**Background**

A supplier of lifting frames to a large hospital-bed manufacturer needs an electric linear actuator to raise and lower a section of the bed. Its contract is renegotiated every year, so it wants a drive that needs little hand work and that its own service staff can open. The maker builds small geared drives. It has no thread-rolling machine, and its gear cutting is limited to plain involute teeth.

**Goals**

- Push 6,000 N and pull 4,000 N over a stroke of 200 mm.
- Complete the stroke under full push within one minute, at 10% duty.
- Hold a pushed load of 6,000 N without power, at any point of the stroke.
- Wear in the drive must not let the bed section drop.
- Stop by itself at both ends, and run back from there on command.
- Let service staff reach the electrical connections with hand tools, without breaking anything.

**Constraints**

- Volume: 20,000 a year.
- The bed's two pins are 400 mm apart with the drive in and 600 mm apart with it out. They are 12 mm in diameter. The rear pin lies level and square to the stroke; the front pin stands upright.
- Each pin passes through a bracket of 25 x 8 mm flat bar with a round end. The bed puts no side load on the drive.
- The bed leaves 220 mm across the stroke and 130 mm in height, without the supply cable.
- Mass: 4 kg at most.
- Supply: 24 V DC from the bed's control box through a two-pole 6.35 mm jack. The box reverses the poles to reverse the drive, and cuts off at 7.5 A. There are no signal wires.
- Indoor use, with splashes and wiping: IP54.

The designer's answer:

### What the bed asks of the drive

200 mm in a minute is 3.3 mm/s, so 6,000 N needs only 20 W at the rod. Friction sets the motor's size. I allow 0.06 to 0.12 in greased contacts. Low friction is the worst case for holding, high friction for lifting.

Below, x runs forward from the rear pin.

### A motor between pins 400 mm apart

| Layout | Result |
|---|---|
| Motor in line with the screw | The retracted nut starts at x = 112 mm. A 127 mm motor alone is longer than that, with no room for reducer, bearing or fork |
| Motor alongside, one spur pair | At 25:1 a 12-tooth pinion needs 300 teeth: 300 mm at module 1, against 130 mm of height |
| Motor crosswise, worm stage | One 25:1 stage, with the motor clear of the stroke |

I take the crosswise motor. The body measures 211.5 mm across and 115.5 mm high.

### Speed against self-locking

A Tr16 x 2 screw locks itself even at 0.06. For one minute it must turn at 100 rpm with 6.6 N m, which is 69 W. An 85 W motor gives only 64 W through a 75% two-start worm stage. At a friction of 0.12 the screw needs 79 W, and even the motor I take, of 0.7 N m or 106 W, gives only 71, so this screw loses.

Tr16 x 4 turns at 1,450 / 25 = 58 rpm, which gives 3.9 mm/s and 52 s. At a friction of 0.10 the thread needs 6,000 N x 7 mm x tan 11.1° = 8.2 N m; the brake's drag of 0.35 and the bearings bring it to about 8.7. A motor of 0.56 N m would give 0.56 x 25 x 65% = 9.1 N m, if friction on the polished worm stays at 0.08. At 0.12 throughout, the drive needs 0.69 N m from its motor, 23% more. I therefore take 0.7 N m, which gives 11.4 at the screw. At the same diameter the motor's core grows from 67 mm to 67 x 0.7 / 0.56 = 84 mm, and the motor from 110 to 127 mm.

The lead angle is 5.2°, so the screw can run back once friction falls below 0.09. It needs a brake.

### Holding without power

At 0.06 the load drives the screw back with 6,000 x 7 x tan 1.64° = 1.2 N m. A ball screw would need about three times that held.

The brake sits on the screw's hub, so it still holds if the wheel's teeth fail. A wrap spring lets a bronze drum turn freely while the rod goes out and stops it on the way back. The drum then slips between two steel plates under a 1,020 N disc spring: 2 x 1,020 x 12.5 mm x 0.06 = 1.5 N m. At 0.10 it is 2.6 N m, which the motor overcomes when lowering.

### A plastic wheel that bears along a line

An acetal wheel on a polished steel worm runs quietly. A plain helical wheel, the only kind the shop can cut, touches a worm at a point. I therefore mould throated teeth, 58 mm over the rim and 12 mm wide.

The tooth force is 8.7 N m / 25.35 mm = 343 N, or 370 N square to the flank. With 14 mm of contact line and a relative radius of 9.3 mm, the pressure is √(370 x 3,150 / (π x 14 x 9.3)) = 53 MPa. I would allow 50, so the wheel needs a life test. The worm's thrust is also 343 N, and the motor is ordered with a bearing for 500 N.

### Push and pull take different ways

Push runs from nut to screw to a 3201 angular contact bearing, whose outer ring bears directly on the rear fork. The housing is bypassed. The fork's rim carries 6,000 N / 189 mm² = 32 MPa.

Pull goes through the housing's shoulder and two 6 mm spring pins set half in the housing, half in the fork. Each presses 2,000 N on 38 mm² of fork, 53 MPa. A floating 6902 bearing ahead of the wheel takes side force.

At full stroke 219 mm of screw lies free between front bearing and nut. On its 11.5 mm root it buckles at π²EI/L² = 37 kN.

### Nut, rod and tube

The acetal nut bears on nine turns of 82 mm² each, 8 MPa. A steel sleeve inside it carries the load to a 26 x 2 mm stainless rod. Two fins run in tracks in the guide tube and stop the nut turning, with about 240 N each.

A brass safety nut idles 1 mm behind. If the acetal thread wears through, it takes the push and bears on the drive nut's rear face with 6,000 / 155 mm² = 39 MPa.

A brass ring on the screw's tip runs inside the rod and forms both hard stops, 3.5 mm past the switches. The guide tube therefore carries only friction along its length.

### End stops on two wires

Two normally closed microswitches lie in series with the motor, each bridged by a diode. A cam on the nut opens one at each end, and the diode passes only the current that drives the rod back. Each diode is rated for 10 A, above the box's cut-off at 7.5. Switches and diodes sit on a strip inside the fixed tube, so no lead moves with the rod. A connector board below the wheel takes supply, motor and switch plugs. Only the outer poles are wired, so a plug in the wrong socket closes no circuit.

### Materials and processes at 20,000 a year

| Pieces | Material | Process | What it asks of the shape |
|---|---|---|---|
| Gear housing, both forks | aluminium A380 | die-cast, then machined | draft; stock only at seats and faces |
| Guide tube | aluminium 6063-T6 | extruded | tracks, strip ledges and screw pads run full length |
| Lead screw, worm | steel C45 | turned, thread cut and polished | run-outs beside the threads |
| Nut sleeve; push rod | S355; stainless 304 | turned from tube | short fine threads |
| Safety nut, tip guide | brass C360 | turned from bar | countersunk thread; plain ring |
| Wheel, drive nut | acetal | moulded on steel inserts; the nut's thread is cut | flutes, grooves and holes for grip |
| End cap | acetal | moulded, bored | closes the tube and guides the rod |
| Wheel hub, spacer; brake drum | sintered steel; sintered bronze | pressed; the hub's two grooves turned | otherwise straight forms along the press |
| Brake plates; brake spring | spring steel | stamped; coiled | flat; one wire |
| Covers, collar | PC-ABS V0 | moulded | even walls, draft |
| Nose plug, rod end ring | TPE, HDPE | moulded | simple partings |
| Tube gaskets; cover gaskets | silicone; foam | pressed; die-cut | plain frames |
| Two boards | FR4 | etched, soldered | flat |

Motor, bearings, bush, switches, diodes, O-rings, cable gland, plugs and fasteners are bought.

### Putting it together and opening it

1. Pin the worm to the motor and screw the motor to the housing.
2. Build the brake on the wheel's hub, bring the wheel in from the side, and feed the screw through it.
3. Fit thrust bearing and tail nut from the rear; anchor the brake spring.
4. Run on the nuts, fit the tip guide, and screw on the rod.
5. Slide on the tube with its switch strip; pin the rear fork; add collar, end cap and front fork.
6. Fit gear cover, board and plugs, then the motor cover.

For service, four screws and the gland's nut free the motor cover and expose all three plugs.

### Check against the brief

| Target | Verdict |
|---|---|
| Push 6,000 N | To be tested. 11.4 N m against 8.7 with friction of 0.10 in the thread and 0.08 in the worm. At 0.12 throughout, the motor needs about 0.69 N m, at about 6.9 A; it is ordered for 0.7 N m at 1,450 rpm and 10% duty |
| Pull 4,000 N | To be tested. Thread 5.5 plus brake 2.6 N m, against 11.4; at high friction the motor needs (6.1 + 3.1) / (25 x 56%) = 0.66 N m of its 0.7 |
| Stroke within a minute | To be tested. 52 s at rated torque, which covers friction up to 0.12 |
| 10% duty | Open until the wheel's flanks are mended; then to be tested: motor heat, wear of nut and wheel |
| Hold 6,000 N pushed | To be tested: 1.5 N m against 1.2 at friction 0.06, less if the brake runs slicker than the thread |
| No drop through wear | To be tested with a worn-out nut under push; missed under pull |
| Stops and runs back | To be tested: switches trip 200 mm apart, each bridged by a 10 A diode |
| Pins at 400 and 600 mm | Drawn at 400 and 600, within about 2 mm, the scatter of the switches, plus the motor's run-on, which is to be tested; the buyer has to say what the bed allows |
| Pins and brackets | Not shown: 12.1 mm holes; slots 8.2 mm wide and 14 mm deep from the pin, against 8 and 12.5. The general ±0.2 mm lets the rear hole shrink to 11.9, and hot-rolled flat may be 8.5 thick: the holes need a closer tolerance, the slots more width |
| 24 V, cut-off at 7.5 A | To be tested: at full push about 5.4 A with friction of 0.10 in the thread and 0.08 in the worm, and 6.9 at 0.12 throughout; 7 at rated torque, half an ampere below the cut-off; more on starting, so I must ask the buyer how much the box lets pass, and for how long |
| Room 220 x 130 mm | Met: 211.5 x 115.5 mm |
| 4 kg | 3.7 kg estimated; to be weighed |
| IP54 | To be tested |
| Connections within reach | Met: three plugs behind four screws |
| Little hand work | Not shown: the assembly steps have to be timed, above all the wiring |

Two weak spots stay open. The wheel's flanks run above the pressure I would allow, so a larger wheel or a stronger plastic has to be worked out before release. Brake and safety nut both act against a pushed load only, so a pulled load isn't surely held without power. If the acetal thread wears through under pull, nothing catches the rod before its hard stop, so that need is missed. It takes a steel sleeve, joined to the rod, that holds the safety nut in both directions and keeps it from turning; the model that follows doesn't have it. Its walls and a smaller safety nut have to be worked out, since the nut's corners now span 24.2 mm and the switches leave about 26, and so does its rear end, which has 6.5 mm between safety nut and front bearing with the rod at its inner hard stop. The mounting instructions will have to say that only a pushed load is held without power, which is all the brief asks; that hold, 1.5 N m against 1.2, is thin and must be proved on run-in brakes. Brake torque follows friction: at 0.2 it reaches 5.1 N m, which would overload a motor of 0.56 N m at full pull. The motor of 0.7 N m just manages, with (5.5 + 5.1) / (25 x 65%) = 0.65, if thread and worm stay at 0.10 and 0.08. At 0.12 it would need 0.80, so the brake's friction must be kept below 0.14. With the brake at 0.2 and the thread at 0.10 the wheel would carry 10.6 N m, more than in push, so its life test must include full pull.

design.py (build123d, millimetres) builds the pieces and their assembly, and ends with product, the parts list, where each made piece names the folder of its shop programs. Its other words: bodies: what moves as one, the first standing still; joins: how the copies of a body hold; joints: a tree, each at 0 in the pose drawn; flexible: thin and springy; stops: copies that meet at the end of a range; couples: gears, screws, belts and cables; followers: pushed along until they touch; cables: drawn only; order: each copy with the way it comes from, and how far; show: about six seconds of the product at work; stands: false if it is held, hung or bolted down; mounted: what a wall, door or bench holds; part_of: the larger machine; carries: the load of its use; yearly: how many are made in a year; spec: the ratings, loads, sizes and flows of such a product; lead: screwed in along its way; aside: pushed off its place meanwhile; drives: what moves each axis; tolerances: datums, sizes and fits that matter, by piece. Part 1 of 3:

FILE: design.py
"""Electric linear actuator for a hospital bed: 24 V, 6,000 N, 200 mm stroke.

Castings and covers have their origin on the rod's axis at the rear pin: x along the rod, y along the motor, z up.
Round pieces are built along their own z.
"""
import functools
import math

from build123d import *


# ---- travel
STROKE, OUT = 200, 187  # the stroke between the end switches, and how far the rod is out
OVERRUN = 3.5  # from each end of the stroke to its hard stop
PIN_HOLE, FORK_SLOT = 12.1, 8.2  # both forks take a 12 mm clevis pin and an 8 mm bed bracket
FORK_DEPTH = 14  # from the pin to the slot's root: room for a bracket of 25 x 8 flat with a round end

# ---- gear housing
REAR, REAR_FACE, NOSE_X, HALF, TOP, BOTTOM = 15, 14.5, 102, 20, 57, -50  # rear wall, its seat for the clevis, centre of the round nose
MIDDLE = (TOP + BOTTOM) / 2
CORNER, RIB_DEPTH, RIB_PITCH, RIB_COUNT = 16, 1.3, 5.6, 6  # the ribbed rear corners
LEDGE_W, LEDGE_DROP = 3.5, 1  # the step round the housing's top
DRAFT = 1
OPENING = (20.5, 95.5, -45, 52)  # x0, x1, z0, z1 of the gear room at the parting
NECK_D, NECK_START, NECK_END = 55, 99.5, 130
NECK_BORE = 39.4
SOCKET, SOCKET_R, SOCKET_START, SOCKET_FLOOR, SOCKET_END = 50, 13.5, 125, 127.4, 143  # takes the guide tube
STRIP_ROOM, STRIP_STOP = 38.8, 116  # square room for the end of the switch strip
HOLLOW_X, HOLLOW_R, HOLLOW_TOP = 99, 17, 50  # the nose is cored from below
WIRE_SLOT = (95, 3, 13, -32)  # x0, y0, y1, top of the way from the nose to the gear room
PLUG_FLANGE, PLUG_SEAT, PLUG_BARB = 1.2, 2, 0.4
PLUG_NOTCHES, PLUG_NOTCH_Z = (10, 6), -35  # the nose plug is the grommet of the switch leads
PORT_X, PORT_D, PORT_DEPTH = 104, 14.5, 3.8  # grease port on the nose, over the first turns of the thread, which the safety nut sweeps
PORT_WASHER, PORT_THREAD = (6.4, 12, 1), 7
REAR_SEAT, REAR_BOSS, REAR_SHOULDER, REAR_BOSS_END = 32, 39, 49, 52  # bearing 3201
FRONT_SEAT, FRONT_BOSS, FRONT_BOSS_START, FRONT_MOUTH = 28, 36, 86.8, 99.6  # bearing 6902
LOCK_X, LOCK_D, LOCK_L, LOCK_BOSS = 26, 6, 30, 6  # two pins lie half in the housing and half in the rear clevis
LOCK_DRAW = 0.04  # the clevis's grooves lie this far behind the holes, so that the pins spring its rim against the bearing
BRACKET_HALF, BRACKET_WALL, BRACKET_FOOT, BRACKET_TOP, BRACKET_PLATE = 27, 3.2, 26, 50.6, 5  # motor bracket
FOOT_DRAFT = 2.2  # under the bracket the die's halves shut on each other
TIP_BOSS, TIP_START, TIP_END = 16.4, -17, -26  # carries the worm's bush
LUGS, LUG_FACE, LUG_FLOOR = [(26.5, 42), (91, 47), (26.5, -35), (91, -40)], -15, -12  # gear cover's screws
EAR_Y, EAR_Z, EAR_FACES, EAR_T, EAR_H = 40, (10.5, -12.5), (30.5, 93.5), 5, 7  # motor cover's screws
EAR_PLAY, EAR_LEAD_IN = 0.15, 0.8  # between each ear and its boss in the motor cover
WELL_D, WELL_FLOOR, WELL_WASHER = 7.6, 2.4, (3.2, 7, 0.5)
COLLAR_SCREW, COLLAR_EAR = 23.4, (127.6, 130.6)  # two screws hold the collar's lower corners from behind
TUBE_SCREW_X, TUBE_SCREW_R, TUBE_SINK = 136, 29.6, 9.2  # placed within 0.05, they set the squeeze of the tube's gasket
TUBE_SCREW_WAYS = [Vector(0, side, side).normalized() for side in (-1, 1)]  # into two corners, where the holes can be blind
LEAD_IN = 0.5

# ---- worm stage and motor
# A steel worm drives a throated acetal wheel: two or three teeth bear at a time, each along a line across the face.
# Worm, brake and thread are greased for life with a lithium PAO grease with PTFE, friction 0.06 to 0.12.
GEAR_X, CENTRES = 60, 32
MODULE, TEETH, WORM_PITCH_D, FACE, BACKLASH, TIP_CLEARANCE = 2, 25, 12, 12, 0.2, 0.5
WHEEL_D, THROAT_D, THROAT_R, GAP_ROOT_W = 58, 56.2, 5, 1.6  # over the rim and in the throat, the throat's own radius, and the round root of a gap
FLANK_END, SHUT_OFF = 2.3, 3  # a flank wraps the worm from one face to this far past the middle; the mould's halves meet in each gap at this angle
HELIX = math.degrees(math.asin(MODULE / WORM_PITCH_D))
WHEEL_PITCH_R = MODULE * TEETH / math.cos(math.radians(HELIX)) / 2
WORM_LEAD = round(2 * math.pi * WHEEL_PITCH_R / TEETH, 2)
WORM_D, WORM_ROOT = WORM_PITCH_D + 2 * MODULE, WORM_PITCH_D - 2.5 * MODULE
WORM_TIP, WORM_NECK, WORM_FROM, WORM_TO, WORM_HUB, WORM_END = -26.5, -15, -14.5, 13, 19, 33  # both ends of the thread lie outside the mesh
WORM_BORE_DEPTH, WORM_PIN_Y, WORM_PIN_D = 11, 28, 3
BUSH = (6, 10, 10)
WORM_JOURNAL = BUSH[0] - 0.08  # the bush only steadies the tip: its play takes up what the two seats and the worm run out of line
MOTOR_Y, MOTOR_D, MOTOR_L, MOTOR_SHAFT, MOTOR_SPIGOT, MOTOR_HOLES = 36, 58, 127, 8, 22, 36
MOTOR_BEARING = (12.1, 1, 8)  # inner ring of the 608 in the motor's end shield, held both ways: it takes the worm's thrust, 345 N and 460 at the peak
MOTOR_TABS, MOTOR_TAB_Y, MOTOR_TAB_END = (-16, -9), 6, 37
HUB_X, HUB_L, HUB_D, HUB_NOSE, HUB_GROOVE = GEAR_X - FACE / 2, 32, 42, 20, (40.4, 4.5, 7.5)
FLUTES, FLUTE_R = TEETH, 1.5  # the hub backs the wheel's rim all round, and is driven by it through a flute under each tooth
HUB_BORE = 12.03  # slides over the thrust bearing's seat
KEY_W, KEY_L, KEY_X, KEY_FOOT, KEYWAY_W, KEYWAY_TOP = 4, 20, 69.5, 3.5, 4.06, 7.8  # DIN 6885 A: tight in the screw, sliding in the hub
THRUST_W, FRONT_W, SPACER_D = 15.9, 7, 18

# ---- brake
# The wrap spring is a freewheel: it lets the drum turn with the hub while the rod goes out (0.35 N m), and holds the drum when the screw turns back.
# The drum then slips between two plates that turn with the hub, at 2 x 1,020 N x 12.5 mm x friction: 2.6 N m at 0.1, 1.5 at 0.06, 5.1 at 0.2.
# 6,000 N drives the screw back with 1.2 N m at 0.06, and not at all from 0.09.
DISC, DISC_FITTED = (20.4, 40, 1), 1.35  # disc spring DIN 2093 C 40, 2.3 high when free
PLATE_D, PLATE_T, PLATE_BORE, TANG_W, TANG_R = 33, 1.2, 20.3, 2.8, 8.7
SLOT_W, SLOT_R, SLOT_END = TANG_W + 0.2, TANG_R - 0.2, FACE + 1.55  # two slots in the hub's nose take the tangs
DRUM_D, DRUM_BORE, DRUM_L = 30, 20.2, 13.5
CIRCLIP_T, CIRCLIP_GROOVE, CIRCLIP_SLOT = 1.2, 19, 1.3  # DIN 471 20 x 1.2
DISC_X = HUB_X + FACE
DRUM_X = DISC_X + DISC_FITTED + PLATE_T
CIRCLIP_X = DRUM_X + DRUM_L + PLATE_T
WIRE, COIL_PITCH, COILS, LEG, EYE_R, EYE_TURN = 2, 2.4, 4.5, 22, 3.2, 280
COIL_R, COIL_PRELOAD = (DRUM_D + WIRE) / 2, 60  # it is wound 60 degrees tighter than it sits, and so grips the drum by 1.2
COIL_X = DRUM_X + (DRUM_L + COILS * COIL_PITCH) / 2
EYE_X, EYE_Z, EYE_WASHER = COIL_X - EYE_R, LEG, (4.3, 9, 0.8)  # the leg pulls 160 N, the way that tightens the eye's screw
ANCHOR_D, ANCHOR_ARM, ANCHOR_WEB = 8, 4.5, 3

# ---- lead screw Tr16 x 4 and its nut
LEAD, SCREW_D, SCREW_ROOT, NUT_BORE, NUT_MAJOR, THREAD_PLAY = 4, 16, 11.5, 12.3, 16.5, 0.1
THREAD_CHAMFER, NUT_MOUTH = 2.4, 17  # the threads end in 45 degree cones that reach past their roots, and so leave no feather edge
SCREW_X, TAIL_D, TAIL_L, JOURNAL, FRONT_JOURNAL, SHOULDER_D = 19, 10, 14.6, 12, 15, 17
TAIL_KEY, TAIL_KEY_L, TAIL_HOLE_L = 5, 6, 8  # a hexagon key holds the screw while the tail nut is tightened to 15 N m
SHOULDER = HUB_X + HUB_L + FRONT_W - SCREW_X
NUT_HOME, NUT_BODY, NUT_L, NUT_D = 112, 29, 41, 25.8
NUT_X = NUT_HOME + OUT
FRONT_FROM = SHOULDER - FRONT_W + 0.3
SAFETY_FLATS, SAFETY_L, SAFETY_GAP = 21, 8, 1  # a brass nut runs idle behind the drive nut, and takes the load once the acetal has worn by the gap
SAFETY_SINK = 120  # its mouths are countersunk flat, which keeps most of the short thread
DOG_W, DOG_L, DOG_PLAY = 7, 7, 0.15  # two dogs on the drive nut keep it from turning
SLEEVE_FROM, SLEEVE_BORE, SLEEVE_HOLE = 3, 19, 5  # a steel sleeve in the nut takes the load from the acetal thread to the rod
SLEEVE_HOLE_WAYS = [Vector(1, 0, 0), Vector(0, 1, 0)]  # one cross hole ties the fins to the thread; the other ties the cam and faces the gate
SLEEVE_GROOVE_D, SLEEVE_GROOVE_W, SLEEVE_GROOVES = 21, 2, range(5, 27, 3)
FIN_W, FIN_R, FIN_L = 6, 19.2, 14  # two fins keep the nut from turning
FIN_ROOT, FIN_CORE, FIN_CORE_R = 3.5, 2.6, 14.8  # the radius of their roots, which ends below the tracks, and the round core in each
CAM_FLAT, CAM_RAMP, CAM_RISE, CAM_Z, CAM_OUT = (18, 20), 9, 6.5, 0.2, 16.4  # the cam that works both end switches
NUT_PARTING = CAM_FLAT[1]
GUIDE_X, GUIDE_L, GUIDE_SEAT = NUT_HOME + STROKE + NUT_L + OVERRUN, 5, 1  # the tip guide is the hard stop of both ends
GUIDE_D, GUIDE_HOLE = 21.7, 6.4  # it runs in the rod's bore, and steadies the screw's free end
SCREW_L, RELIEF_D, TIP_TAP = GUIDE_X + GUIDE_SEAT - SCREW_X, 11.2, 10
RELIEF_FROM, THREAD_FROM, THREAD_TO = SHOULDER + 3, SHOULDER + 9, SCREW_L - 1.5

# ---- guide tube, end cap, rod and forks
TUBE, TUBE_R, TUBE_WALL, TUBE_END = 43, 9, 2, 373.6
TUBE_IN_R, TUBE_FIT, TUBE_FIT_R, TUBE_FIT_L = 6, 42.6, 8.8, 14.5  # its root is milled to fit the socket
SEAL_T, SEAL_GAP = 2.5, 1.9  # a gasket at each end of the tube, free and squeezed: 14 to 34% with all tolerances
LIP_T, LIP_H = 1.3, 1.4  # a lip on the end cap backs its gasket
TUBE_X = SOCKET_FLOOR + SEAL_GAP
TUBE_L, TUBE_IN = TUBE_END - SEAL_GAP - TUBE_X, TUBE / 2 - TUBE_WALL
GROOVES, GROOVE_W, GROOVE_DEPTH = (-8.4, -2.8, 2.8, 8.4), 1.2, 0.4  # along both sides of the tube
TRACK, TRACK_RIB, TRACK_R = 6.4, 1.8, 15.6
PAD_W, PAD_R, PAD_TAP, PAD_DRILL = 8, 17, 6.2, 7.4  # pads for the tube's screws; their holes stay blind, and so tight
CAP_T, CAP_SCREW, CAP_SINK = 4, 13.6, 5.2  # the cap's flange, how far behind it the screws sit, and their countersinks
CAP_L, CAP_SLEEVE, CAP_BORE, CAP_TONGUE, CAP_PILOT, CAP_HOLE = 19, 30.2, 26.2, 5.6, 2, 2.7  # the cap's sleeve guides the rod
ROD_SEAL, ROD_GROOVE = (26, 1.5), (28.4, 0.6, 2.6)  # O-ring; its groove's floor and flanks in the cap
ROD_D, ROD_BORE, RING_T = 26, 22, 2.5
ROD_THREAD, ROD_PITCH, ROD_THREAD_L = 23, 1, 21  # fine threads, shorter than they are wide: the rod's wall yields before they strip
SPIGOT_L, SPIGOT_BORE = 20, 15.5  # the front clevis screws into the rod
ROD_X, ROD_L = NUT_X + NUT_BODY, GUIDE_X + GUIDE_L + OVERRUN + SPIGOT_L - RING_T - NUT_HOME - NUT_BODY
FORK_X = ROD_X + ROD_L + RING_T
FORK_L, FORK_PIN, FORK_FLOOR, FORK_END_R = 26, 15, 4.5, 8
CLEVIS_D, CLEVIS_FLATS, CLEVIS_TIP, CLEVIS_SHANK = 31, 27, -13.5, 14
CLEVIS_END, CLEVIS_FIT, CLEVIS_POCKET, CLEVIS_FLOOR = REAR_SHOULDER - THRUST_W, REAR_SEAT - 0.04, 22.6, 18
SHANK_SEAL, SHANK_GROOVE = (28, 2), (28.6, 17, 19.7)  # O-ring; its groove's floor and flanks on the rear clevis

# ---- covers
GASKET_T, GASKET_W, GASKET_SEAT, RIM_Y = 3, 3.3, HALF - 1, HALF + 1  # the foam lies in a rebate, and is squeezed by a third
COVER = (17.5, 99, -47.5, 54.5)  # x0, x1, z0, z1 at the rim
COVER_REAR_R, COVER_FRONT_R = 13, 4
BARREL_Y, BARREL_R, GEAR_WALL, CROWN = -36.5, 106, 2.5, 1.5  # the gear cover's barrel; both covers fall away from their middles by CROWN degrees
TOWER_HALF, TOWER_LOW, TOWER_HIGH, TOWER_R, TOWER_END, TOWER_END_R, MOTOR_WALL = 37, -11, 65.5, 15, 175, 12, 3
SEAM_X = COVER[1] - TOWER_HALF
OVERHANG, SLOPE = (23, 34), (60, 76)  # y where the top rises, and where the underside does
BAND_START, BAND_PITCH, BAND_COUNT, BAND_DEPTH = 78, 5.5, 6, 0.9
LAP_T, LAP_L, LAP_PLAY = 1, 2, 0.3  # the lap that lines up the motor cover's halves
CRADLES, COVER_LIFT = (84, 145), 10  # the motor cover is lifted this far to pass over the motor
GLAND_HOLE, GLAND_WALL, GLAND_SEAT, CABLE_D, CORE_D = 12.2, 2, 22.5, 6, 1.7  # takes a cable gland M12 x 1.5
SLOPE_ANGLE = math.atan2(TOWER_LOW - COVER[2], SLOPE[1] - SLOPE[0])
GLAND_AT = Vector(SEAM_X, sum(SLOPE) / 2, (COVER[2] + TOWER_LOW) / 2)
GLAND_WAY = Vector(0, math.sin(SLOPE_ANGLE), -math.cos(SLOPE_ANGLE))
COLLAR, COLLAR_R, COLLAR_START, COLLAR_END, COLLAR_WALL = 62, 13.5, 124.5, 145.5, 2

# ---- boards and switches
BOARD_T = 1.6
BOARD_AT, BOARD_SIZE = (58, 14, -35.25), (55, 17.5)
BOARD_HOLES = [(-23, 4.75), (23, 4.75)]
SOCKET_XS, SOCKET_Y, SOCKET_PITCH, SOCKET_HOLE = (-16, -4, 12), -2.9, 3.96, 1.7  # motor, supply, end switches
SOCKET_POLES = (2, 3, 4)  # only the outer poles are wired, so a plug on the wrong socket closes no circuit
STRIP_AT, STRIP_W, RAIL_SEAT, STRIP_LEDGE = (STRIP_STOP + 0.5, 10.1, -16.3), 8.5, 1.2, 0.6  # copper and pins keep 1 mm from the tube
RAIL_W, RAIL_FLARE = 1.8, 25  # the rail's fence leans away from the strip, as the tube's corner does on its other side
STRIP_L = TUBE_END - SEAL_GAP - STRIP_AT[0]
STRIP_LEADS, STRIP_HOLE, PIN_STUB = (2.4, 6), 1.4, 1  # pins and leads are clipped this far below the strip
DIODE, DIODE_AWAY = (6.5, 4.3, 1.1), 18  # each switch's diode lies this far from it, toward the middle of the strip
SWITCH, SWITCH_FOOT, SWITCH_Y, SWITCH_PINS = (19.8, 10.2, 6.4), 2.9, 15.8, (-8, 0.8, 8)
SWITCH_Z = STRIP_AT[2] + BOARD_T + SWITCH_FOOT
LEVER_AT, LEVER_L, LEVER_W, HUMP_R, HUMP_RISE = (-8.6, 7.6), 26, 3.6, 1.5, 2.5
# A switch trips on the cam's ramp, 1.9 mm above its flat; nut, tube and switch scatter by 1.5 at the most, which only shifts the stop by 2 mm.
# If the drive ran on to the flat, the plunger would bottom at 10.5 degrees and the lever's leaf would bend; it is drawn stiff
LEVER_LIFT, LEVER_TRIP, LEVER_SWING = 12.5, 7.5, 12
SWITCH_WAYS = (-1, 1)  # both levers point away from the middle, so that the cam meets them from their hinges
HUMP_AT = Vector(*LEVER_AT) + Vector(LEVER_L, HUMP_RISE).rotate(Axis.Z, LEVER_LIFT - LEVER_TRIP)  # as it trips
HUMP_AHEAD = (HUMP_R * math.hypot(CAM_RAMP, CAM_RISE) + (SWITCH_Z + HUMP_AT.Y - CAM_Z) * CAM_RAMP) / CAM_RISE  # of the cam's flat
SWITCH_XS = [round(cam + way * (HUMP_AHEAD - HUMP_AT.X), 1) for cam, way in zip((NUT_HOME + CAM_FLAT[0], NUT_HOME + STROKE + CAM_FLAT[1]), SWITCH_WAYS)]

ON_FOOT = (Align.CENTER, Align.CENTER, Align.MIN)
HANGING = (Align.CENTER, Align.CENTER, Align.MAX)


# ---- shapes that several pieces use
def lean(length, angle=DRAFT):
    return abs(length) * math.tan(math.radians(angle))


def across(y):
    """The plane of x and z at y."""
    return Plane(origin=(0, y, 0), x_dir=(1, 0, 0), z_dir=(0, -1, 0))


def peg(at, way, d, length, draft=0.0):
    """A round boss or hole that starts d wide and narrows by its draft."""
    base, change = Plane(origin=at, z_dir=way), lean(length, draft)
    return Solid.make_cone(d / 2, d / 2 - change, length, base) if draft else Solid.make_cylinder(d / 2, length, base)


def outline(x0, x1, z0, z1, rear_r, front_r, y, inset=0.0):
    with BuildSketch(across(y)) as shape:
        with Locations(((x0 + x1) / 2, (z0 + z1) / 2)):
            Rectangle(x1 - x0 - 2 * inset, z1 - z0 - 2 * inset)
        fillet(shape.vertices().group_by(Axis.X)[0], rear_r - inset)
        fillet(shape.vertices().group_by(Axis.X)[-1], front_r - inset)
    return shape.sketch


def drawn(x0, x1, z0, z1, rear_r, front_r, y0, y1, draft=DRAFT):
    """A block with round corners from y0 to y1, which narrows by its draft."""
    with BuildPart() as block:
        loft([outline(x0, x1, z0, z1, rear_r, front_r, y0), outline(x0, x1, z0, z1, rear_r, front_r, y1, lean(y1 - y0, draft))], ruled=True)
    return block.part


def square(size, radius, x0, x1, draft=0.0):
    """A rounded square about the rod's axis from x0 to x1, which narrows by its draft."""
    with BuildPart() as block:
        for x, inset in ((x0, 0), (x1, lean(x1 - x0, draft))):
            with BuildSketch(Plane.YZ.offset(x)):
                RectangleRounded(size - 2 * inset, size - 2 * inset, radius - inset)
        loft(ruled=True)
    return block.part


def prism(plane, points, reach=300):
    """An outline drawn out to both sides of its plane."""
    with BuildPart() as block:
        with BuildSketch(plane):
            with BuildLine():
                Polyline(*points, close=True)
            make_face()
        extrude(amount=reach, both=True)
    return block.part


def crowned(z0, z1, half):
    """All between z0 and z1, less the draft to both sides of the parting."""
    drop = lean(half)
    return prism(Plane.YZ, [(-half, z0 + drop), (0, z0), (half, z0 + drop), (half, z1 - drop), (0, z1), (-half, z1 - drop)])


def drafted_end(x, side):
    """All that lies on one side of x, with draft to both sides of the parting."""
    return prism(Plane.XY, [(x, 0), (x + side * lean(60), 60), (x + side * 200, 60), (x + side * 200, -60), (x + side * lean(60), -60)])


def turned(points):
    """An outline of (radius, z) revolved about z."""
    with BuildPart() as body:
        with BuildSketch(Plane.XZ):
            with BuildLine():
                Polyline(*points, close=True)
            make_face()
        revolve(axis=Axis.Z)
    return body.part


def thread_grooves(root_r, open_r, root_w, flank, lead, first, turns):
    """A right-handed groove, turn by turn; it crosses +x at z = first."""
    open_w = root_w + 2 * lean(open_r - root_r, flank)
    corners = [(root_r, 0, -root_w / 2), (open_r, 0, -open_w / 2), (open_r, 0, open_w / 2), (root_r, 0, root_w / 2)]
    one = Solid.sweep(Face(Wire.make_polygon(corners)), Wire([Edge.make_helix(lead, lead, root_r)]), is_frenet=True)
    return [one.moved(Pos(0, 0, first + k * lead)) for k in range(turns)]


# ---- gear housing
def housing_skin():
    """The frame with its round nose, stepped top and ribbed rear corners."""
    stations = [(-HALF - 1, 2), (1 - HALF, 0), (HALF - 1, 0), (HALF + 1, 2)]
    for k in range(RIB_COUNT):
        y = (k - (RIB_COUNT - 1) / 2) * RIB_PITCH
        stations += [(y - 1.7, 0), (y - 0.6, RIB_DEPTH), (y + 0.6, RIB_DEPTH), (y + 1.7, 0)]
    with BuildPart() as land:
        for z, inset in ((TOP - LEDGE_DROP - 0.5, LEDGE_W - 0.2), (TOP + 0.5, LEDGE_W + LEDGE_DROP + 0.8)):
            with BuildSketch(Plane.XY.offset(z)):
                with Locations(((NOSE_X - 2 * HALF) / 2, 0)):
                    SlotCenterToCenter(NOSE_X + 2 * HALF, 2 * (HALF - inset))
        loft(ruled=True)
        add(crowned(BOTTOM, TOP, HALF + 1), mode=Mode.INTERSECT)
    with BuildPart() as skin:
        with BuildSketch(Plane.XY.offset(BOTTOM - 1)):
            with Locations(((NOSE_X - 2 * HALF) / 2, 0)):
                SlotCenterToCenter(NOSE_X + 2 * HALF, 2 * HALF)
        extrude(amount=TOP - BOTTOM + 2)
        add(crowned(BOTTOM, TOP - LEDGE_DROP, HALF + 1), mode=Mode.INTERSECT)
        for side, size in ((-1, 1), (1, 0.6)):
            chamfer([e for e in skin.edges() if side * (e.center().Z - MIDDLE) > 50 and abs(e.center().Y) > 1], size)
        add(land.part)
        loft([outline(REAR + depth, 150, BOTTOM - 0.7, TOP + 0.7, CORNER, 2, y) for y, depth in sorted(stations)], ruled=True, mode=Mode.INTERSECT)
    return skin.part


def nose_outline(z, grow=0.0, slot=True):
    """The hollow of the nose at z, with the way for the switch leads."""
    grow -= lean(z - BOTTOM)
    with BuildSketch(Plane.XY.offset(z)) as shape:
        with Locations((NOSE_X, 0)):
            Circle(HOLLOW_R + grow)
        with Locations((HOLLOW_X - grow, 0)):
            Rectangle(40, 60, align=(Align.MIN, Align.CENTER), mode=Mode.INTERSECT)
        if slot:
            with Locations((WIRE_SLOT[0] - grow, (WIRE_SLOT[1] + WIRE_SLOT[2]) / 2)):
                Rectangle(10, WIRE_SLOT[2] - WIRE_SLOT[1] + 2 * grow, align=(Align.MIN, Align.CENTER))
        fillet(shape.vertices().filter_by_position(Axis.X, 0, NOSE_X), 1)
    return shape.sketch


@functools.cache
def nose_core():
    with BuildPart() as core:
        loft([nose_outline(BOTTOM - 1, slot=False), nose_outline(HOLLOW_TOP, slot=False)], ruled=True)
        loft([nose_outline(BOTTOM - 1), nose_outline(WIRE_SLOT[3])], ruled=True)
        loft([nose_outline(BOTTOM - 1, PLUG_FLANGE), nose_outline(BOTTOM + PLUG_SEAT, PLUG_FLANGE)], ruled=True)
        add(peg((PORT_X, 0, TOP - PORT_DEPTH - PORT_THREAD), (0, 0, 1), 11, PORT_THREAD, -3), mode=Mode.SUBTRACT)  # boss of the grease port
    return core.part


@functools.cache
def neck_core():
    with BuildPart() as core:
        add(square(TUBE_FIT - 0.4, TUBE_FIT_R, SOCKET_END + 1, SOCKET_FLOOR + 0.4, DRAFT))
        add(square(STRIP_ROOM + 0.5, TUBE_IN_R + 0.2, SOCKET_FLOOR + 1, STRIP_STOP, DRAFT))
        add(peg((SOCKET_FLOOR + 1, 0, 0), (-1, 0, 0), NECK_BORE - 0.2, SOCKET_FLOOR - NECK_START - 3, DRAFT))
    return core.part


@functools.cache
def bearing_core():
    rear, front = REAR_SEAT / 2 - 0.25, FRONT_SEAT / 2 - 0.2
    step = REAR_SHOULDER - 0.4
    return Rot(0, 90, 0) * turned([(0, REAR - 1), (rear, REAR - 1), (rear - lean(step - REAR), step), (front, step), (front - 0.07, REAR_BOSS_END),
                                   (front - 0.08, FRONT_BOSS_START), (front - 0.33, NOSE_X - 1), (0, NOSE_X - 1)])


@functools.cache
def worm_core():
    seat, bush = MOTOR_SPIGOT / 2 - 0.25, BUSH[1] / 2 - 0.2
    profile = [(0, TIP_END), (bush - 0.1, TIP_END), (bush + 0.1, TIP_START), (WORM_D / 2 + 0.6, TIP_START), (seat, MOTOR_Y + 1), (0, MOTOR_Y + 1)]
    return Pos(GEAR_X, 0, CENTRES) * Rot(-90, 0, 0) * turned(profile)


def port_core():
    return peg((PORT_X, 0, TOP - PORT_DEPTH), (0, 0, 1), PORT_D - 0.3, PORT_DEPTH + 1, -3)


def bracket_plan(half, y0, y1):
    return prism(Plane.XY, [(GEAR_X - half, y0), (GEAR_X + half, y0), (GEAR_X + half - lean(y1 - y0), y1), (GEAR_X - half + lean(y1 - y0), y1)])


@functools.cache
def bracket_room():
    """The room between the cheeks of the motor bracket, in which the worm turns."""
    plate = MOTOR_Y - BRACKET_PLATE
    with BuildPart() as room:
        add(prism(Plane.YZ, [(0, BRACKET_FOOT), (0, OPENING[3]), (10, OPENING[3] - 0.3), (16, BRACKET_TOP - 2.8), (plate, BRACKET_TOP - 3.2),
                             (plate, BRACKET_FOOT + lean(plate, FOOT_DRAFT))]))
        add(bracket_plan(BRACKET_HALF - BRACKET_WALL + 0.4, -1, plate + 1), mode=Mode.INTERSECT)
    return room.part


def motor_bracket(stock):
    face = MOTOR_Y + stock
    with BuildPart() as bracket:
        add(prism(Plane.YZ, [(0, BRACKET_FOOT), (0, TOP - 3), (HALF - 0.5, TOP - 3), (HALF - 0.5, BRACKET_TOP), (face, BRACKET_TOP - 0.3),
                             (face, BRACKET_FOOT + lean(face, FOOT_DRAFT))]))
        add(bracket_plan(BRACKET_HALF, -1, face + 1), mode=Mode.INTERSECT)
        add(bracket_room(), mode=Mode.SUBTRACT)
    with BuildPart() as rib:
        plate = MOTOR_Y - BRACKET_PLATE + 1
        add(prism(Plane.YZ, [(TIP_END, CENTRES + 6), (TIP_END, CENTRES + 9), (-18, TOP - 4), (HALF - 2, TOP - 4), (HALF - 2, BRACKET_TOP - 1.5),
                             (plate, BRACKET_TOP - 1.5), (plate, CENTRES + 6)]))
        add(prism(Plane.XY, [(GEAR_X - 1.5, -30), (GEAR_X + 1.5, -30), (GEAR_X + 2.6, 33), (GEAR_X - 2.6, 33)]), mode=Mode.INTERSECT)
        add(peg((GEAR_X, TIP_START, CENTRES), (0, -1, 0), TIP_BOSS, TIP_START - TIP_END, 1.5))
        add(bracket.part)
        add(worm_core(), mode=Mode.SUBTRACT)
    return rib.part


def cover_ear(side, z):
    """An ear for the motor cover, on the rear boss (-1) or the front wall (1)."""
    face, end, wall = EAR_FACES[side > 0] - side * EAR_PLAY, EAR_Y + 4, OPENING[1] + 1.5
    back, tip, root = face - side * EAR_T, face - side * lean(9, 0.6), face + side * lean(EAR_Y - 5, 0.6)
    foot = [(wall, 0), (wall - lean(HALF), HALF - 1), ((tip + root) / 2, HALF - 1)] if side > 0 else [(root, 0)]
    tip_h, root_h = EAR_H / 2, EAR_H / 2 + lean(end)
    with BuildPart() as ear:
        add(prism(Plane.XY, [*foot, (face, EAR_Y - 5), (tip, end), (back, end), (back - side * lean(end), 0)]))
        add(prism(Plane.YZ, [(-1, z - root_h), (end, z - tip_h), (end, z + tip_h), (-1, z + root_h)]), mode=Mode.INTERSECT)
        fillet(ear.edges().filter_by(Axis.X).group_by(Axis.Y)[-1], 3)
    return ear.part


def lug(x, z, reach, y0, y1, draft):
    """The corner of the gear room, to reach past the screw at x, z."""
    left, right = (0, x + reach) if x < GEAR_X else (x - reach, 2 * GEAR_X)
    low, high = (BOTTOM - 10, z + reach) if z < 0 else (z - reach, TOP + 10)
    return drawn(left, right, low, high, reach - 1, reach - 1, y0, y1, draft)


@functools.cache
def lug_pockets():
    """The wells in which the gear cover's screws sit."""
    x0, x1, z0, z1 = OPENING
    room = drawn(x0 + 0.3, x1 - 0.3, z0 + 0.3, z1 - 0.3, 9.7, 1.7, 1, LUG_FLOOR, 2)
    return [lug(x, z, 3.6, 1, LUG_FLOOR, 2) & room for x, z in LUGS]


def lock_heights():
    return [side * REAR_SEAT / 2 for side in (-1, 1)]


def gasket_rebate(side):
    """The seat of a cover's gasket."""
    with BuildPart() as rebate:
        for inset, front_r, mode in ((-0.2, COVER_FRONT_R, Mode.ADD), (GASKET_W + 0.2, COVER_FRONT_R + 0.5, Mode.SUBTRACT)):
            extrude(outline(*COVER, COVER_REAR_R, front_r, side * GASKET_SEAT, inset), amount=GASKET_T, dir=(0, side, 0), mode=mode)
    return rebate.part


def board_posts():
    return [(BOARD_AT[0] + x, BOARD_AT[2] - y) for x, y in BOARD_HOLES]


@functools.cache
def housing_casting():
    x0, x1, z0, z1 = OPENING
    with BuildPart() as rear_boss:
        add(peg((x0 - 2, 0, 0), (1, 0, 0), REAR_BOSS, REAR_BOSS_END))
        add(drafted_end(REAR_BOSS_END, -1), mode=Mode.INTERSECT)
        add(peg((REAR_FACE, 0, 0), (1, 0, 0), REAR_BOSS - 1.6, 5))
        add([drawn(x0 - 2, LOCK_X + LOCK_BOSS, z - LOCK_BOSS, z + LOCK_BOSS, 1, 5, 0, side * LOCK_L / 2) for z in lock_heights() for side in (-1, 1)])
    with BuildPart() as front_boss:
        add(peg((x1 + 2, 0, 0), (-1, 0, 0), FRONT_BOSS, 20))
        add(drafted_end(FRONT_BOSS_START, 1), mode=Mode.INTERSECT)
    with BuildPart() as neck:
        add(peg((NECK_END, 0, 0), (-1, 0, 0), NECK_D, NECK_END - NECK_START + 2))
        add(drafted_end(NECK_START - lean(HALF), 1), mode=Mode.INTERSECT)
    with BuildPart() as socket:
        with BuildSketch(Plane.YZ.offset(SOCKET_START)):
            half, drop = SOCKET / 2, lean(SOCKET / 2)
            Polygon((-half, drop - half), (0, -half), (half, drop - half), (half, half - drop), (0, half), (-half, half - drop), align=None)
        extrude(amount=SOCKET_END - SOCKET_START)
        fillet([e for e in socket.edges().filter_by(Axis.X) if abs(e.center().Y) > 1], SOCKET_R)
    with BuildPart() as collar_ears:
        with BuildSketch(Plane.YZ.offset(COLLAR_EAR[0] - 1)):
            with Locations((0, -COLLAR_SCREW)):
                SlotCenterToCenter(2 * COLLAR_SCREW, 5.8)
        extrude(amount=COLLAR_EAR[1] - COLLAR_EAR[0] + 2)
        add(crowned(-COLLAR_SCREW - 2.9, 0, SOCKET), mode=Mode.INTERSECT)
        add(drafted_end(COLLAR_EAR[0] - lean(COLLAR_SCREW - 3), 1), mode=Mode.INTERSECT)
        add(drafted_end(COLLAR_EAR[1] + lean(COLLAR_SCREW - 3), -1), mode=Mode.INTERSECT)
    with BuildPart() as casting:
        add(housing_skin())
        add([drawn(*OPENING, 10, 2, 0, side * (HALF + 1), -1.4) for side in (-1, 1)], mode=Mode.SUBTRACT)
        add([lug(x, z, 5.6, 0, LUG_FACE, 2) & drawn(x0 - 1.2, x1 + 1.2, z0 - 1.2, z1 + 1.2, 11.2, 3.2, 1, -HALF, 0) for x, z in LUGS])
        add([rear_boss.part, front_boss.part, neck.part, socket.part, collar_ears.part, motor_bracket(0.4)])
        add([cover_ear(side, z) for side in (-1, 1) for z in EAR_Z])
        add([drawn(x - 3.6, x + 3.6, z0 - 2, z + 3.6, 3.4, 3.4, 0, BOARD_AT[1]) for x, z in board_posts()])
        add([peg((EYE_X, 0, EYE_Z), (0, -1, 0), ANCHOR_D, COIL_R - WIRE / 2, DRAFT),  # anchors the brake spring, on an arm with a web to the front boss
             drawn(EYE_X, x1 + 2.5, BRACKET_FOOT - ANCHOR_ARM, BRACKET_FOOT - 0.2, 1, 1, 0, WIRE - COIL_R),
             drawn(FRONT_BOSS_START + 0.5, FRONT_BOSS_START + 0.5 + ANCHOR_WEB, FRONT_BOSS / 4, BRACKET_FOOT - 2, 1, 1, 0, WIRE + 1 - COIL_R)])
        add([nose_core(), neck_core(), bearing_core(), port_core(), *lug_pockets(), gasket_rebate(-1), gasket_rebate(1)], mode=Mode.SUBTRACT)
    return casting.part


def housing_holes():
    """Drilled holes: mouth, direction, diameter, depth, and whether plain, tapped or sunk."""
    return [
        *[((GEAR_X + side * MOTOR_HOLES / 2, MOTOR_Y, CENTRES), (0, -1, 0), 5.5, BRACKET_PLATE + 1, "plain") for side in (-1, 1)],
        *[((x, LUG_FACE, z), (0, 1, 0), 3.4, 4, "plain") for x, z in LUGS],
        *[((EAR_FACES[side > 0] - side * EAR_PLAY, EAR_Y, z), (-side, 0, 0), 3, EAR_T + 1.5, "tapped") for side in (-1, 1) for z in EAR_Z],
        *[((x, BOARD_AT[1], z), (0, -1, 0), 3, BOARD_AT[1] + 1, "tapped") for x, z in board_posts()],
        ((EYE_X, WIRE / 2 - COIL_R, EYE_Z), (0, 1, 0), 4, COIL_R + 1, "tapped"),
        ((PORT_X, 0, TOP - PORT_DEPTH), (0, 0, -1), 6, PORT_THREAD + 2, "tapped"),
        *[((COLLAR_EAR[1], side * COLLAR_SCREW, -COLLAR_SCREW), (-1, 0, 0), 3.2, 3.5, "plain") for side in (-1, 1)],
        *[(Vector(TUBE_SCREW_X, 0, 0) + way * TUBE_SCREW_R, -way, 4.5, 4.5, "sunk") for way in TUBE_SCREW_WAYS],
    ]


def make_gear_housing():
    seat = TUBE_FIT + 0.1
    with BuildPart() as housing:
        add(housing_casting())
        add(drawn(GEAR_X - 28, GEAR_X + 28, BRACKET_FOOT, TOP, 1, 1, MOTOR_Y, MOTOR_Y + 2, 0), mode=Mode.SUBTRACT)  # motor face
        add([peg((GEAR_X, MOTOR_Y + 1, CENTRES), (0, -1, 0), MOTOR_SPIGOT, BRACKET_PLATE + 1.5),
             peg((GEAR_X, MOTOR_Y, CENTRES), (0, -1, 0), MOTOR_SPIGOT + 2 * LEAD_IN, LEAD_IN + 0.1, 45),
             peg((GEAR_X, TIP_START + 0.5, CENTRES), (0, -1, 0), BUSH[1], BUSH[2] + 1)], mode=Mode.SUBTRACT)
        add([peg((LOCK_X, -LOCK_L / 2 - 0.5, z), (0, 1, 0), LOCK_D, LOCK_L + 1) for z in lock_heights()], mode=Mode.SUBTRACT)
        add([peg((REAR_SHOULDER, 0, 0), (-1, 0, 0), REAR_SEAT, REAR_SHOULDER),
             peg((REAR_FACE, 0, 0), (1, 0, 0), REAR_SEAT + 2 * LEAD_IN, LEAD_IN + 0.1, 45),
             peg((REAR, 0, 0), (1, 0, 0), FRONT_SEAT, NOSE_X - 0.5 - REAR),
             peg((FRONT_MOUTH + LEAD_IN, 0, 0), (-1, 0, 0), FRONT_SEAT + 4 * LEAD_IN, 2 * LEAD_IN + 0.1, 45)], mode=Mode.SUBTRACT)
        add([square(seat, TUBE_FIT_R, SOCKET_FLOOR, SOCKET_END + 1),
             square(seat + 2 * LEAD_IN, TUBE_FIT_R + LEAD_IN, SOCKET_END, SOCKET_END - LEAD_IN - 0.1, 45)], mode=Mode.SUBTRACT)
        add([peg(Vector(at) - Vector(way) * 0.5, way, d, depth + 0.5) for at, way, d, depth, _ in housing_holes()], mode=Mode.SUBTRACT)
        add([peg(at - way * 0.5, way, TUBE_SINK + 1, 3.5, 45) for at, way, _, _, kind in housing_holes() if kind == "sunk"], mode=Mode.SUBTRACT)
    return housing.part


def make_nose_plug():
    foot, top, (x0, y0, y1, roof) = BOTTOM + 0.4, BOTTOM + 7, WIRE_SLOT
    barbs = [(1, -0.1), (2.5, -0.1), (2.7, PLUG_BARB), (4.1, -0.1), (4.4, -0.1), (4.6, PLUG_BARB), (7, -0.4)]
    with BuildPart() as tab:
        with BuildSketch(Plane.XY.offset(top - 4.5)):
            with Locations((x0 + 2.3, (y0 + y1) / 2)):
                RectangleRounded(3, y1 - y0 - 1.1, 0.8)
        extrude(amount=roof - 0.3 - top + 4.5, taper=DRAFT)
        floor, half = PLUG_NOTCH_Z - CORE_D / 2, CORE_D / 2
        add([prism(Plane.YZ, [(y - half, floor), (y + half, floor), (y + half + 0.1, roof), (y - half - 0.1, roof)]) for y in PLUG_NOTCHES], mode=Mode.SUBTRACT)
    with BuildPart() as plug:
        loft([nose_outline(foot, PLUG_FLANGE - 0.2), nose_outline(BOTTOM + PLUG_SEAT, PLUG_FLANGE - 0.2)], ruled=True)
        loft([nose_outline(BOTTOM + z, grow) for z, grow in barbs], ruled=True)
        loft([nose_outline(foot + 2.5, -2.4, slot=False), nose_outline(top + 1, -2, slot=False)], ruled=True, mode=Mode.SUBTRACT)
        add(tab.part)
    return plug.part


# ---- covers
def make_cover_gasket():
    with BuildPart() as gasket:
        extrude(outline(*COVER, COVER_REAR_R, COVER_FRONT_R, 0), amount=GASKET_T)
        extrude(outline(*COVER, COVER_REAR_R, COVER_FRONT_R + 0.5, 0, GASKET_W), amount=GASKET_T, mode=Mode.SUBTRACT)
    return gasket.part


@functools.cache
def gear_cover_body(inset, past=0):
    """The gear cover's skin, or the room that lies inset inside it."""
    radius, x0, x1, z0, z1 = BARREL_R - inset, *COVER
    profile = [(0, 0), (radius - lean(GEAR_X, CROWN), 0), (radius, GEAR_X), (radius - lean(GEAR_X, CROWN), 2 * GEAR_X), (0, 2 * GEAR_X)]
    with BuildPart() as body:
        add(drawn(x0 + inset, x1 - inset, z0 + inset, z1 - inset, COVER_REAR_R - inset, COVER_FRONT_R - inset, past - RIM_Y, BARREL_Y - 1, 2))
        add(Pos(0, BARREL_Y + BARREL_R, MIDDLE) * Rot(0, 90, 0) * turned(profile), mode=Mode.INTERSECT)
        fillet([e for e in body.edges() if e.bounding_box().max.Y < -RIM_Y - 0.5 and abs(e.center().X - GEAR_X) > 0.1], 0.7 if inset else 1)
    return body.part


def make_gear_cover():
    with BuildPart() as bosses:
        add([peg((x, LUG_FACE, z), (0, -1, 0), 5.8, 20, -DRAFT) for x, z in LUGS])
        add(gear_cover_body(GEAR_WALL / 2, 8), mode=Mode.INTERSECT)
    with BuildPart() as holes:
        add([peg((x, LUG_FACE, z), (0, -1, 0), 2.4, 14, 0.5) for x, z in LUGS])
        add(gear_cover_body(GEAR_WALL - 0.3, 8), mode=Mode.INTERSECT)
    with BuildPart() as cover:
        add(gear_cover_body(0))
        add(gear_cover_body(GEAR_WALL, 1), mode=Mode.SUBTRACT)
        add(bosses.part)
        add(holes.part, mode=Mode.SUBTRACT)
        line = turned([(BARREL_R - 0.35, GEAR_X), (BARREL_R + 0.35, GEAR_X - 0.8), (BARREL_R + 0.35, GEAR_X + 0.8)])
        add(Pos(0, BARREL_Y + BARREL_R, MIDDLE) * Rot(0, 90, 0) * line, mode=Mode.SUBTRACT)  # the line down its crease
    return cover.part


def motor_cover_section(side, y, width, z0, z1, low_r, high_r):
    drop = lean(width, CROWN)
    with BuildSketch(across(y)) as shape:
        with BuildLine():
            Polyline((SEAM_X, z0), (SEAM_X + side * width, z0 + drop), (SEAM_X + side * width, z1 - drop), (SEAM_X, z1), close=True)
        make_face()
        low, high = shape.vertices().group_by(Axis.X)[0 if side < 0 else -1].sort_by(Axis.Y)
        fillet(low, low_r)
        fillet(shape.vertices().sort_by_distance(high.center())[0], high_r)
    return shape.sketch


@functools.cache
def motor_cover_body(side, inset, start=RIM_Y):
    """The rear (-1) or front (1) half of the motor cover's skin, or the room that lies inset inside it."""
    low, high, shift = TOWER_LOW, TOWER_HIGH, 0.65 * inset
    base, base_r = abs(COVER[side > 0] - SEAM_X), COVER_FRONT_R if side > 0 else COVER_REAR_R
    rows = [  # y, width, underside, top, lower and upper corner
        (start, base, COVER[2], COVER[3], base_r, base_r),
        (OVERHANG[0], base, COVER[2], COVER[3], base_r, base_r),
        (OVERHANG[1], TOWER_HALF, COVER[2], high, COVER_REAR_R, TOWER_R),
        (SLOPE[0] - shift, TOWER_HALF, COVER[2], high, COVER_REAR_R, TOWER_R),
        (SLOPE[1] - shift, TOWER_HALF, low, high, TOWER_R, TOWER_R),
    ]
    for k in range(0 if inset else BAND_COUNT):
        for step, depth in ((0, 0), (1.2, BAND_DEPTH), (2, BAND_DEPTH), (4.2, 0)):
            rows.append((BAND_START + k * BAND_PITCH + step, TOWER_HALF, low + depth, high - depth, TOWER_R, TOWER_R))
    rows.append((TOWER_END + 2, TOWER_HALF, low, high, TOWER_R, TOWER_R))
    end = TOWER_END - inset
    with BuildPart() as body:
        loft([motor_cover_section(side, y, w - inset, z0 + inset, z1 - inset, a - inset, b - inset) for y, w, z0, z1, a, b in rows], ruled=True)
        add(prism(Plane.XY, [(SEAM_X - side * 50, end + lean(50)), (SEAM_X + side * 50, end - lean(50)), (SEAM_X + side * 50, TOWER_END + 10),
                             (SEAM_X - side * 50, TOWER_END + 10)]), mode=Mode.SUBTRACT)
        fillet([e for e in body.faces().sort_by(Axis.Y)[-1].edges() if abs(e.center().X - SEAM_X) > 1], TOWER_END_R - inset)
    return body.part


def seam_face(side, inset, start=RIM_Y):
    return motor_cover_body(side, inset, start).faces().sort_by(Axis.X)[-1 if side < 0 else 0]


def screw_wells(side):
    """The wells of the screw heads in one half of the motor cover, with their holes."""
    seats = [(EAR_FACES[side > 0] + side * WELL_FLOOR, EAR_Y, z) for z in EAR_Z]
    return [peg(at, (side, 0, 0), WELL_D, 5, -0.6) + peg(at, (-side, 0, 0), 3.2, WELL_FLOOR) for at in seats]


def gland_hole():
    return peg(GLAND_AT + GLAND_WAY * 2, -GLAND_WAY, GLAND_HOLE, 8)


@functools.cache
def motor_cover_half(side):
    wall_x, boss_r = SEAM_X + side * TOWER_HALF, WELL_D / 2 + 1.8
    boss = turned([(0, 0), (boss_r - EAR_LEAD_IN, 0), (boss_r, EAR_LEAD_IN), (boss_r + lean(9), 9), (0, 9)])
    with BuildPart() as cradles:
        add([prism(Plane.XY, [(wall_x, y - 0.95), (wall_x, y + 0.95), (SEAM_X + side * 18, y + 0.7), (SEAM_X + side * 18, y - 0.7)]) for y in CRADLES])
        add(prism(across(0), [(wall_x, CENTRES - 19), (wall_x, CENTRES + 19), (SEAM_X, CENTRES + 16), (SEAM_X, CENTRES - 16)]), mode=Mode.INTERSECT)
        with BuildSketch(across(0)):
            with Locations((GEAR_X, CENTRES - COVER_LIFT / 2)):
                SlotCenterToCenter(COVER_LIFT, MOTOR_D + 1, rotation=90)
        extrude(amount=-TOWER_END, mode=Mode.SUBTRACT)
    with BuildPart() as fittings:
        add(cradles.part)
        add([Plane(origin=(EAR_FACES[side > 0], EAR_Y, z), z_dir=(side, 0, 0)) * boss for z in EAR_Z])
        add(motor_cover_body(side, MOTOR_WALL / 2), mode=Mode.INTERSECT)
    with BuildPart() as half:
        add(motor_cover_body(side, 0))
        add(motor_cover_body(side, MOTOR_WALL, 0), mode=Mode.SUBTRACT)
        if side < 0:
            extrude(seam_face(side, MOTOR_WALL - LAP_T) - seam_face(side, MOTOR_WALL, 0), amount=LAP_L, dir=(1, 0, 0))
        else:
            extrude(seam_face(side, MOTOR_WALL - LAP_T - LAP_PLAY, 0), amount=LAP_L + LAP_PLAY, dir=(1, 0, 0), mode=Mode.SUBTRACT)
        add(fittings.part)
        add([*screw_wells(side), gland_hole()], mode=Mode.SUBTRACT)
        add([peg(GLAND_AT, -GLAND_WAY, GLAND_SEAT, 5) & motor_cover_body(way, GLAND_WALL - 0.1) for way in (-1, 1)], mode=Mode.SUBTRACT)  # locknut's seat
    return half.part


def make_motor_cover_rear():
    return motor_cover_half(-1)


def make_motor_cover_front():
    return motor_cover_half(1)


def collar_body(inset):
    """The collar's skin, or the room that lies inset inside it."""
    with BuildPart() as body:
        add(square(COLLAR - 2 * inset, COLLAR_R - inset, COLLAR_START - bool(inset), COLLAR_END - inset, DRAFT))
        fillet(body.faces().sort_by(Axis.X)[-1].edges(), 2.6 - inset)
    return body.part


def make_collar():
    with BuildPart() as collar:
        add(collar_body(0))
        add(collar_body(COLLAR_WALL), mode=Mode.SUBTRACT)
        for side in (-1, 1):
            at = (COLLAR_EAR[1], side * COLLAR_SCREW, -COLLAR_SCREW)
            add(peg(at, (1, 0, 0), 6, COLLAR_END - 1.5 - at[0], -0.5))
            add(peg(at, (1, 0, 0), 2.4, COLLAR_END - COLLAR_WALL - at[0], 0.5), mode=Mode.SUBTRACT)
        add(square(TUBE + 0.4, TUBE_R + 0.2, COLLAR_END - COLLAR_WALL - 0.1, COLLAR_END + 1), mode=Mode.SUBTRACT)
    return collar.part

# ---- guide tube, end cap, rod and forks
def tube_section():
    root, under, wall = STRIP_AT[1] - 0.2, STRIP_AT[2], TUBE / 2
    fence, edge, case = under + BOARD_T, STRIP_AT[1] + STRIP_W, SWITCH_Z - SWITCH_FOOT + SWITCH[1] + 0.35
    seat = root + RAIL_SEAT
    ribs = [  # the switch strip's rail and ledge, both open to a gauge from above, and the rib over its switches that holds it down
        [(root - RAIL_W, -wall), (seat, -wall), (seat, under), (root, under), (root - lean(BOARD_T, RAIL_FLARE), fence), (root - RAIL_W, fence)],
        [(edge - STRIP_LEDGE, -wall), (wall, -wall), (wall, under), (edge - STRIP_LEDGE, under)],
        [(TUBE_IN - 1.3, case), (wall, case), (wall, case + 1.3), (TUBE_IN - 1.3, case + 1.3)],
    ]
    with BuildSketch() as room:
        RectangleRounded(2 * TUBE_IN, 2 * TUBE_IN, TUBE_IN_R)
        with GridLocations(TRACK + TRACK_RIB, 2 * TRACK_R + 6, 2, 2):
            RectangleRounded(TRACK_RIB, 6, 0.5, mode=Mode.SUBTRACT)  # tracks for the nut's fins
        with PolarLocations(0, 2):
            for rib in ribs:
                Polygon(*rib, align=None, mode=Mode.SUBTRACT)
        with PolarLocations(PAD_R + 6, 2, start_angle=45):
            RectangleRounded(12, PAD_W, 1.5, mode=Mode.SUBTRACT)
    with BuildSketch() as section:
        RectangleRounded(TUBE, TUBE, TUBE_R)
        radius = (GROOVE_W**2 / 4 + GROOVE_DEPTH**2) / (2 * GROOVE_DEPTH)
        with Locations(*[(side * (wall + radius - GROOVE_DEPTH), z) for side in (-1, 1) for z in GROOVES]):
            Circle(radius, mode=Mode.SUBTRACT)
        add(room.sketch, mode=Mode.SUBTRACT)
    return section.sketch


def radial_ways():
    return [Vector(0, 1, 0), Vector(0, 0, 1), Vector(0, -1, 0), Vector(0, 0, -1)]


def tube_screw_holes():
    """Mouth and direction, on the corners of the tube's root."""
    corner = math.sqrt(2) * (TUBE_FIT / 2 - TUBE_FIT_R) + TUBE_FIT_R
    return [(Vector(TUBE_SCREW_X - TUBE_X, 0, 0) + way * corner, -way) for way in TUBE_SCREW_WAYS]


def make_guide_tube():
    with BuildPart() as tube:
        extrude(Plane.YZ * tube_section(), amount=TUBE_L)
        add(square(TUBE + 2, TUBE_R, 0, TUBE_FIT_L) - square(TUBE_FIT, TUBE_FIT_R, 0, TUBE_FIT_L), mode=Mode.SUBTRACT)
        for at, way in tube_screw_holes():
            add([peg(at - way, way, 4, PAD_TAP + 1), peg(at, way, 3.3, PAD_DRILL), peg(at + way * PAD_DRILL, way, 3.3, 0.95, 59)], mode=Mode.SUBTRACT)
        for way in radial_ways():
            mouth = Vector(TUBE_END - CAP_SCREW - TUBE_X, 0, 0) + way * TUBE / 2
            add([peg(mouth, -way, CAP_HOLE, TUBE_WALL + 0.5), peg(mouth, -way, CAP_SINK, 1.5, 45)], mode=Mode.SUBTRACT)
    return tube.part


def make_tube_gasket():
    with BuildPart() as gasket:
        with BuildSketch(Plane.YZ):
            RectangleRounded(TUBE_FIT - 0.1, TUBE_FIT - 0.1, TUBE_FIT_R)
            RectangleRounded(2 * TUBE_IN, 2 * TUBE_IN, TUBE_IN_R, mode=Mode.SUBTRACT)
        extrude(amount=SEAL_T)
        fillet(gasket.edges().group_by(Axis.X)[0] + gasket.edges().group_by(Axis.X)[-1], 0.5)
    return gasket.part


@functools.cache
def end_cap_moulding():
    bore = CAP_BORE / 2 - 0.3
    mouth = bore + lean(CAP_L + CAP_T, 0.6)
    with BuildPart() as lip:
        add(square(2 * TUBE_IN - 0.04, TUBE_IN_R, 0, -LIP_H, DRAFT))
        add(square(2 * (TUBE_IN - LIP_T), TUBE_IN_R - LIP_T, -LIP_H, 0, DRAFT), mode=Mode.SUBTRACT)
    with BuildPart() as cap:
        add(square(TUBE, TUBE_R, 0, CAP_T, DRAFT))
        fillet(cap.faces().sort_by(Axis.X)[-1].edges(), 1.2)
        add([peg((0, 0, 0), (-1, 0, 0), CAP_SLEEVE + 0.4, CAP_L, 0.6), lip.part])
        for way in radial_ways():
            for radius, depth, width in ((TUBE_IN - 1.6, 3, CAP_TONGUE), (CAP_SLEEVE / 2 + 0.6, 3.4, 3.8)):
                with BuildSketch(Plane(origin=way * radius, x_dir=way, z_dir=(-1, 0, 0))):
                    RectangleRounded(depth, width, 0.6)
                extrude(amount=CAP_L, taper=0.55)  # a tongue for the screw, and the rib that ties it to the sleeve
        add(Rot(0, 90, 0) * turned([(0, -CAP_L), (mouth + 0.6, -CAP_L), (mouth, 1 - CAP_L), (bore, CAP_T), (0, CAP_T)]), mode=Mode.SUBTRACT)
    return cap.part


def make_end_cap():
    floor, rear, front = ROD_GROOVE
    with BuildPart() as cap:
        add(end_cap_moulding())
        add([peg((-CAP_L, 0, 0), (1, 0, 0), CAP_BORE, CAP_L + CAP_T), peg((rear, 0, 0), (1, 0, 0), floor, front - rear)], mode=Mode.SUBTRACT)
        add([peg(Vector(-CAP_SCREW, 0, 0) + way * TUBE_IN, -way, CAP_PILOT, 8) for way in radial_ways()], mode=Mode.SUBTRACT)
    return cap.part


def make_push_rod():
    out, bore, thread = ROD_D / 2, ROD_BORE / 2, ROD_THREAD / 2
    return turned([(thread, 0), (out - 0.3, 0), (out, 0.8), (out, ROD_L - 0.8), (out - 0.3, ROD_L), (thread, ROD_L), (thread, ROD_L - ROD_THREAD_L),
                   (bore, ROD_L - ROD_THREAD_L), (bore, ROD_THREAD_L), (thread, ROD_THREAD_L)])


def make_rod_end_ring():
    """Seals the rod's end, and gives way while the front clevis is turned into line."""
    return make_ring(ROD_THREAD + 0.2, ROD_D + 0.6, RING_T)


def fork_head(d, length):
    """The round head of a fork from z = 0 up, with its domed end."""
    with BuildPart() as head:
        add(peg((0, 0, 0), (0, 0, 1), d, length, DRAFT))
        fillet(head.edges().sort_by(Axis.Z)[-1], FORK_END_R)
    return head.part


def fork_slot(plane, root):
    """The slot for the bed's bracket, cast with draft from z = root up."""
    half, mouth = FORK_SLOT / 2, FORK_SLOT / 2 + lean(40)
    with BuildPart() as slot:
        add(prism(plane, [(-half, root), (half, root), (mouth, root + 40), (-mouth, root + 40)], CLEVIS_D))
        fillet(slot.edges().filter_by(Axis.X if plane == Plane.YZ else Axis.Y).group_by(Axis.Z)[0], 1.2)
    return slot.part


def cored_pocket(z, d, depth):
    with BuildPart() as pocket:
        add(peg((0, 0, z), (0, 0, 1), d, depth, 2))
        fillet(pocket.edges().sort_by(Axis.Z)[-1], 1)
    return pocket.part


def front_clevis_body(spigot):
    root = FORK_PIN - FORK_DEPTH
    with BuildPart() as clevis:
        add([fork_head(ROD_D, FORK_L), spigot])
        add([cored_pocket(-SPIGOT_L - 1, SPIGOT_BORE, SPIGOT_L + 1 + root - FORK_FLOOR), fork_slot(Plane.XZ, root)], mode=Mode.SUBTRACT)
    return clevis.part


def make_front_clevis():
    thread, relief = ROD_THREAD / 2, ROD_THREAD / 2 - 0.7
    with BuildPart() as clevis:
        add(front_clevis_body(turned([(0, -SPIGOT_L), (thread - 1, -SPIGOT_L), (thread, 1 - SPIGOT_L), (thread, -2), (relief, -2), (relief, 0), (0, 0)])))
        add(peg((-ROD_D, 0, FORK_PIN), (1, 0, 0), PIN_HOLE, 2 * ROD_D), mode=Mode.SUBTRACT)
    return clevis.part


def rear_clevis_body(shank):
    """z = 0 is the root of the shank; the fork points to +z."""
    length, flat = CLEVIS_SHANK - CLEVIS_TIP, CLEVIS_FLATS / 2
    with BuildPart() as clevis:
        add(fork_head(CLEVIS_D, length))
        add(prism(Plane.YZ, [(-flat, 0), (flat, 0), (flat - lean(length + 1), length + 1), (lean(length + 1) - flat, length + 1)]), mode=Mode.INTERSECT)
        add(shank)
        add([cored_pocket(CLEVIS_SHANK - CLEVIS_END - 1, CLEVIS_POCKET, CLEVIS_END + 1 - CLEVIS_FLOOR), fork_slot(Plane.YZ, CLEVIS_SHANK - FORK_DEPTH)],
            mode=Mode.SUBTRACT)
    return clevis.part
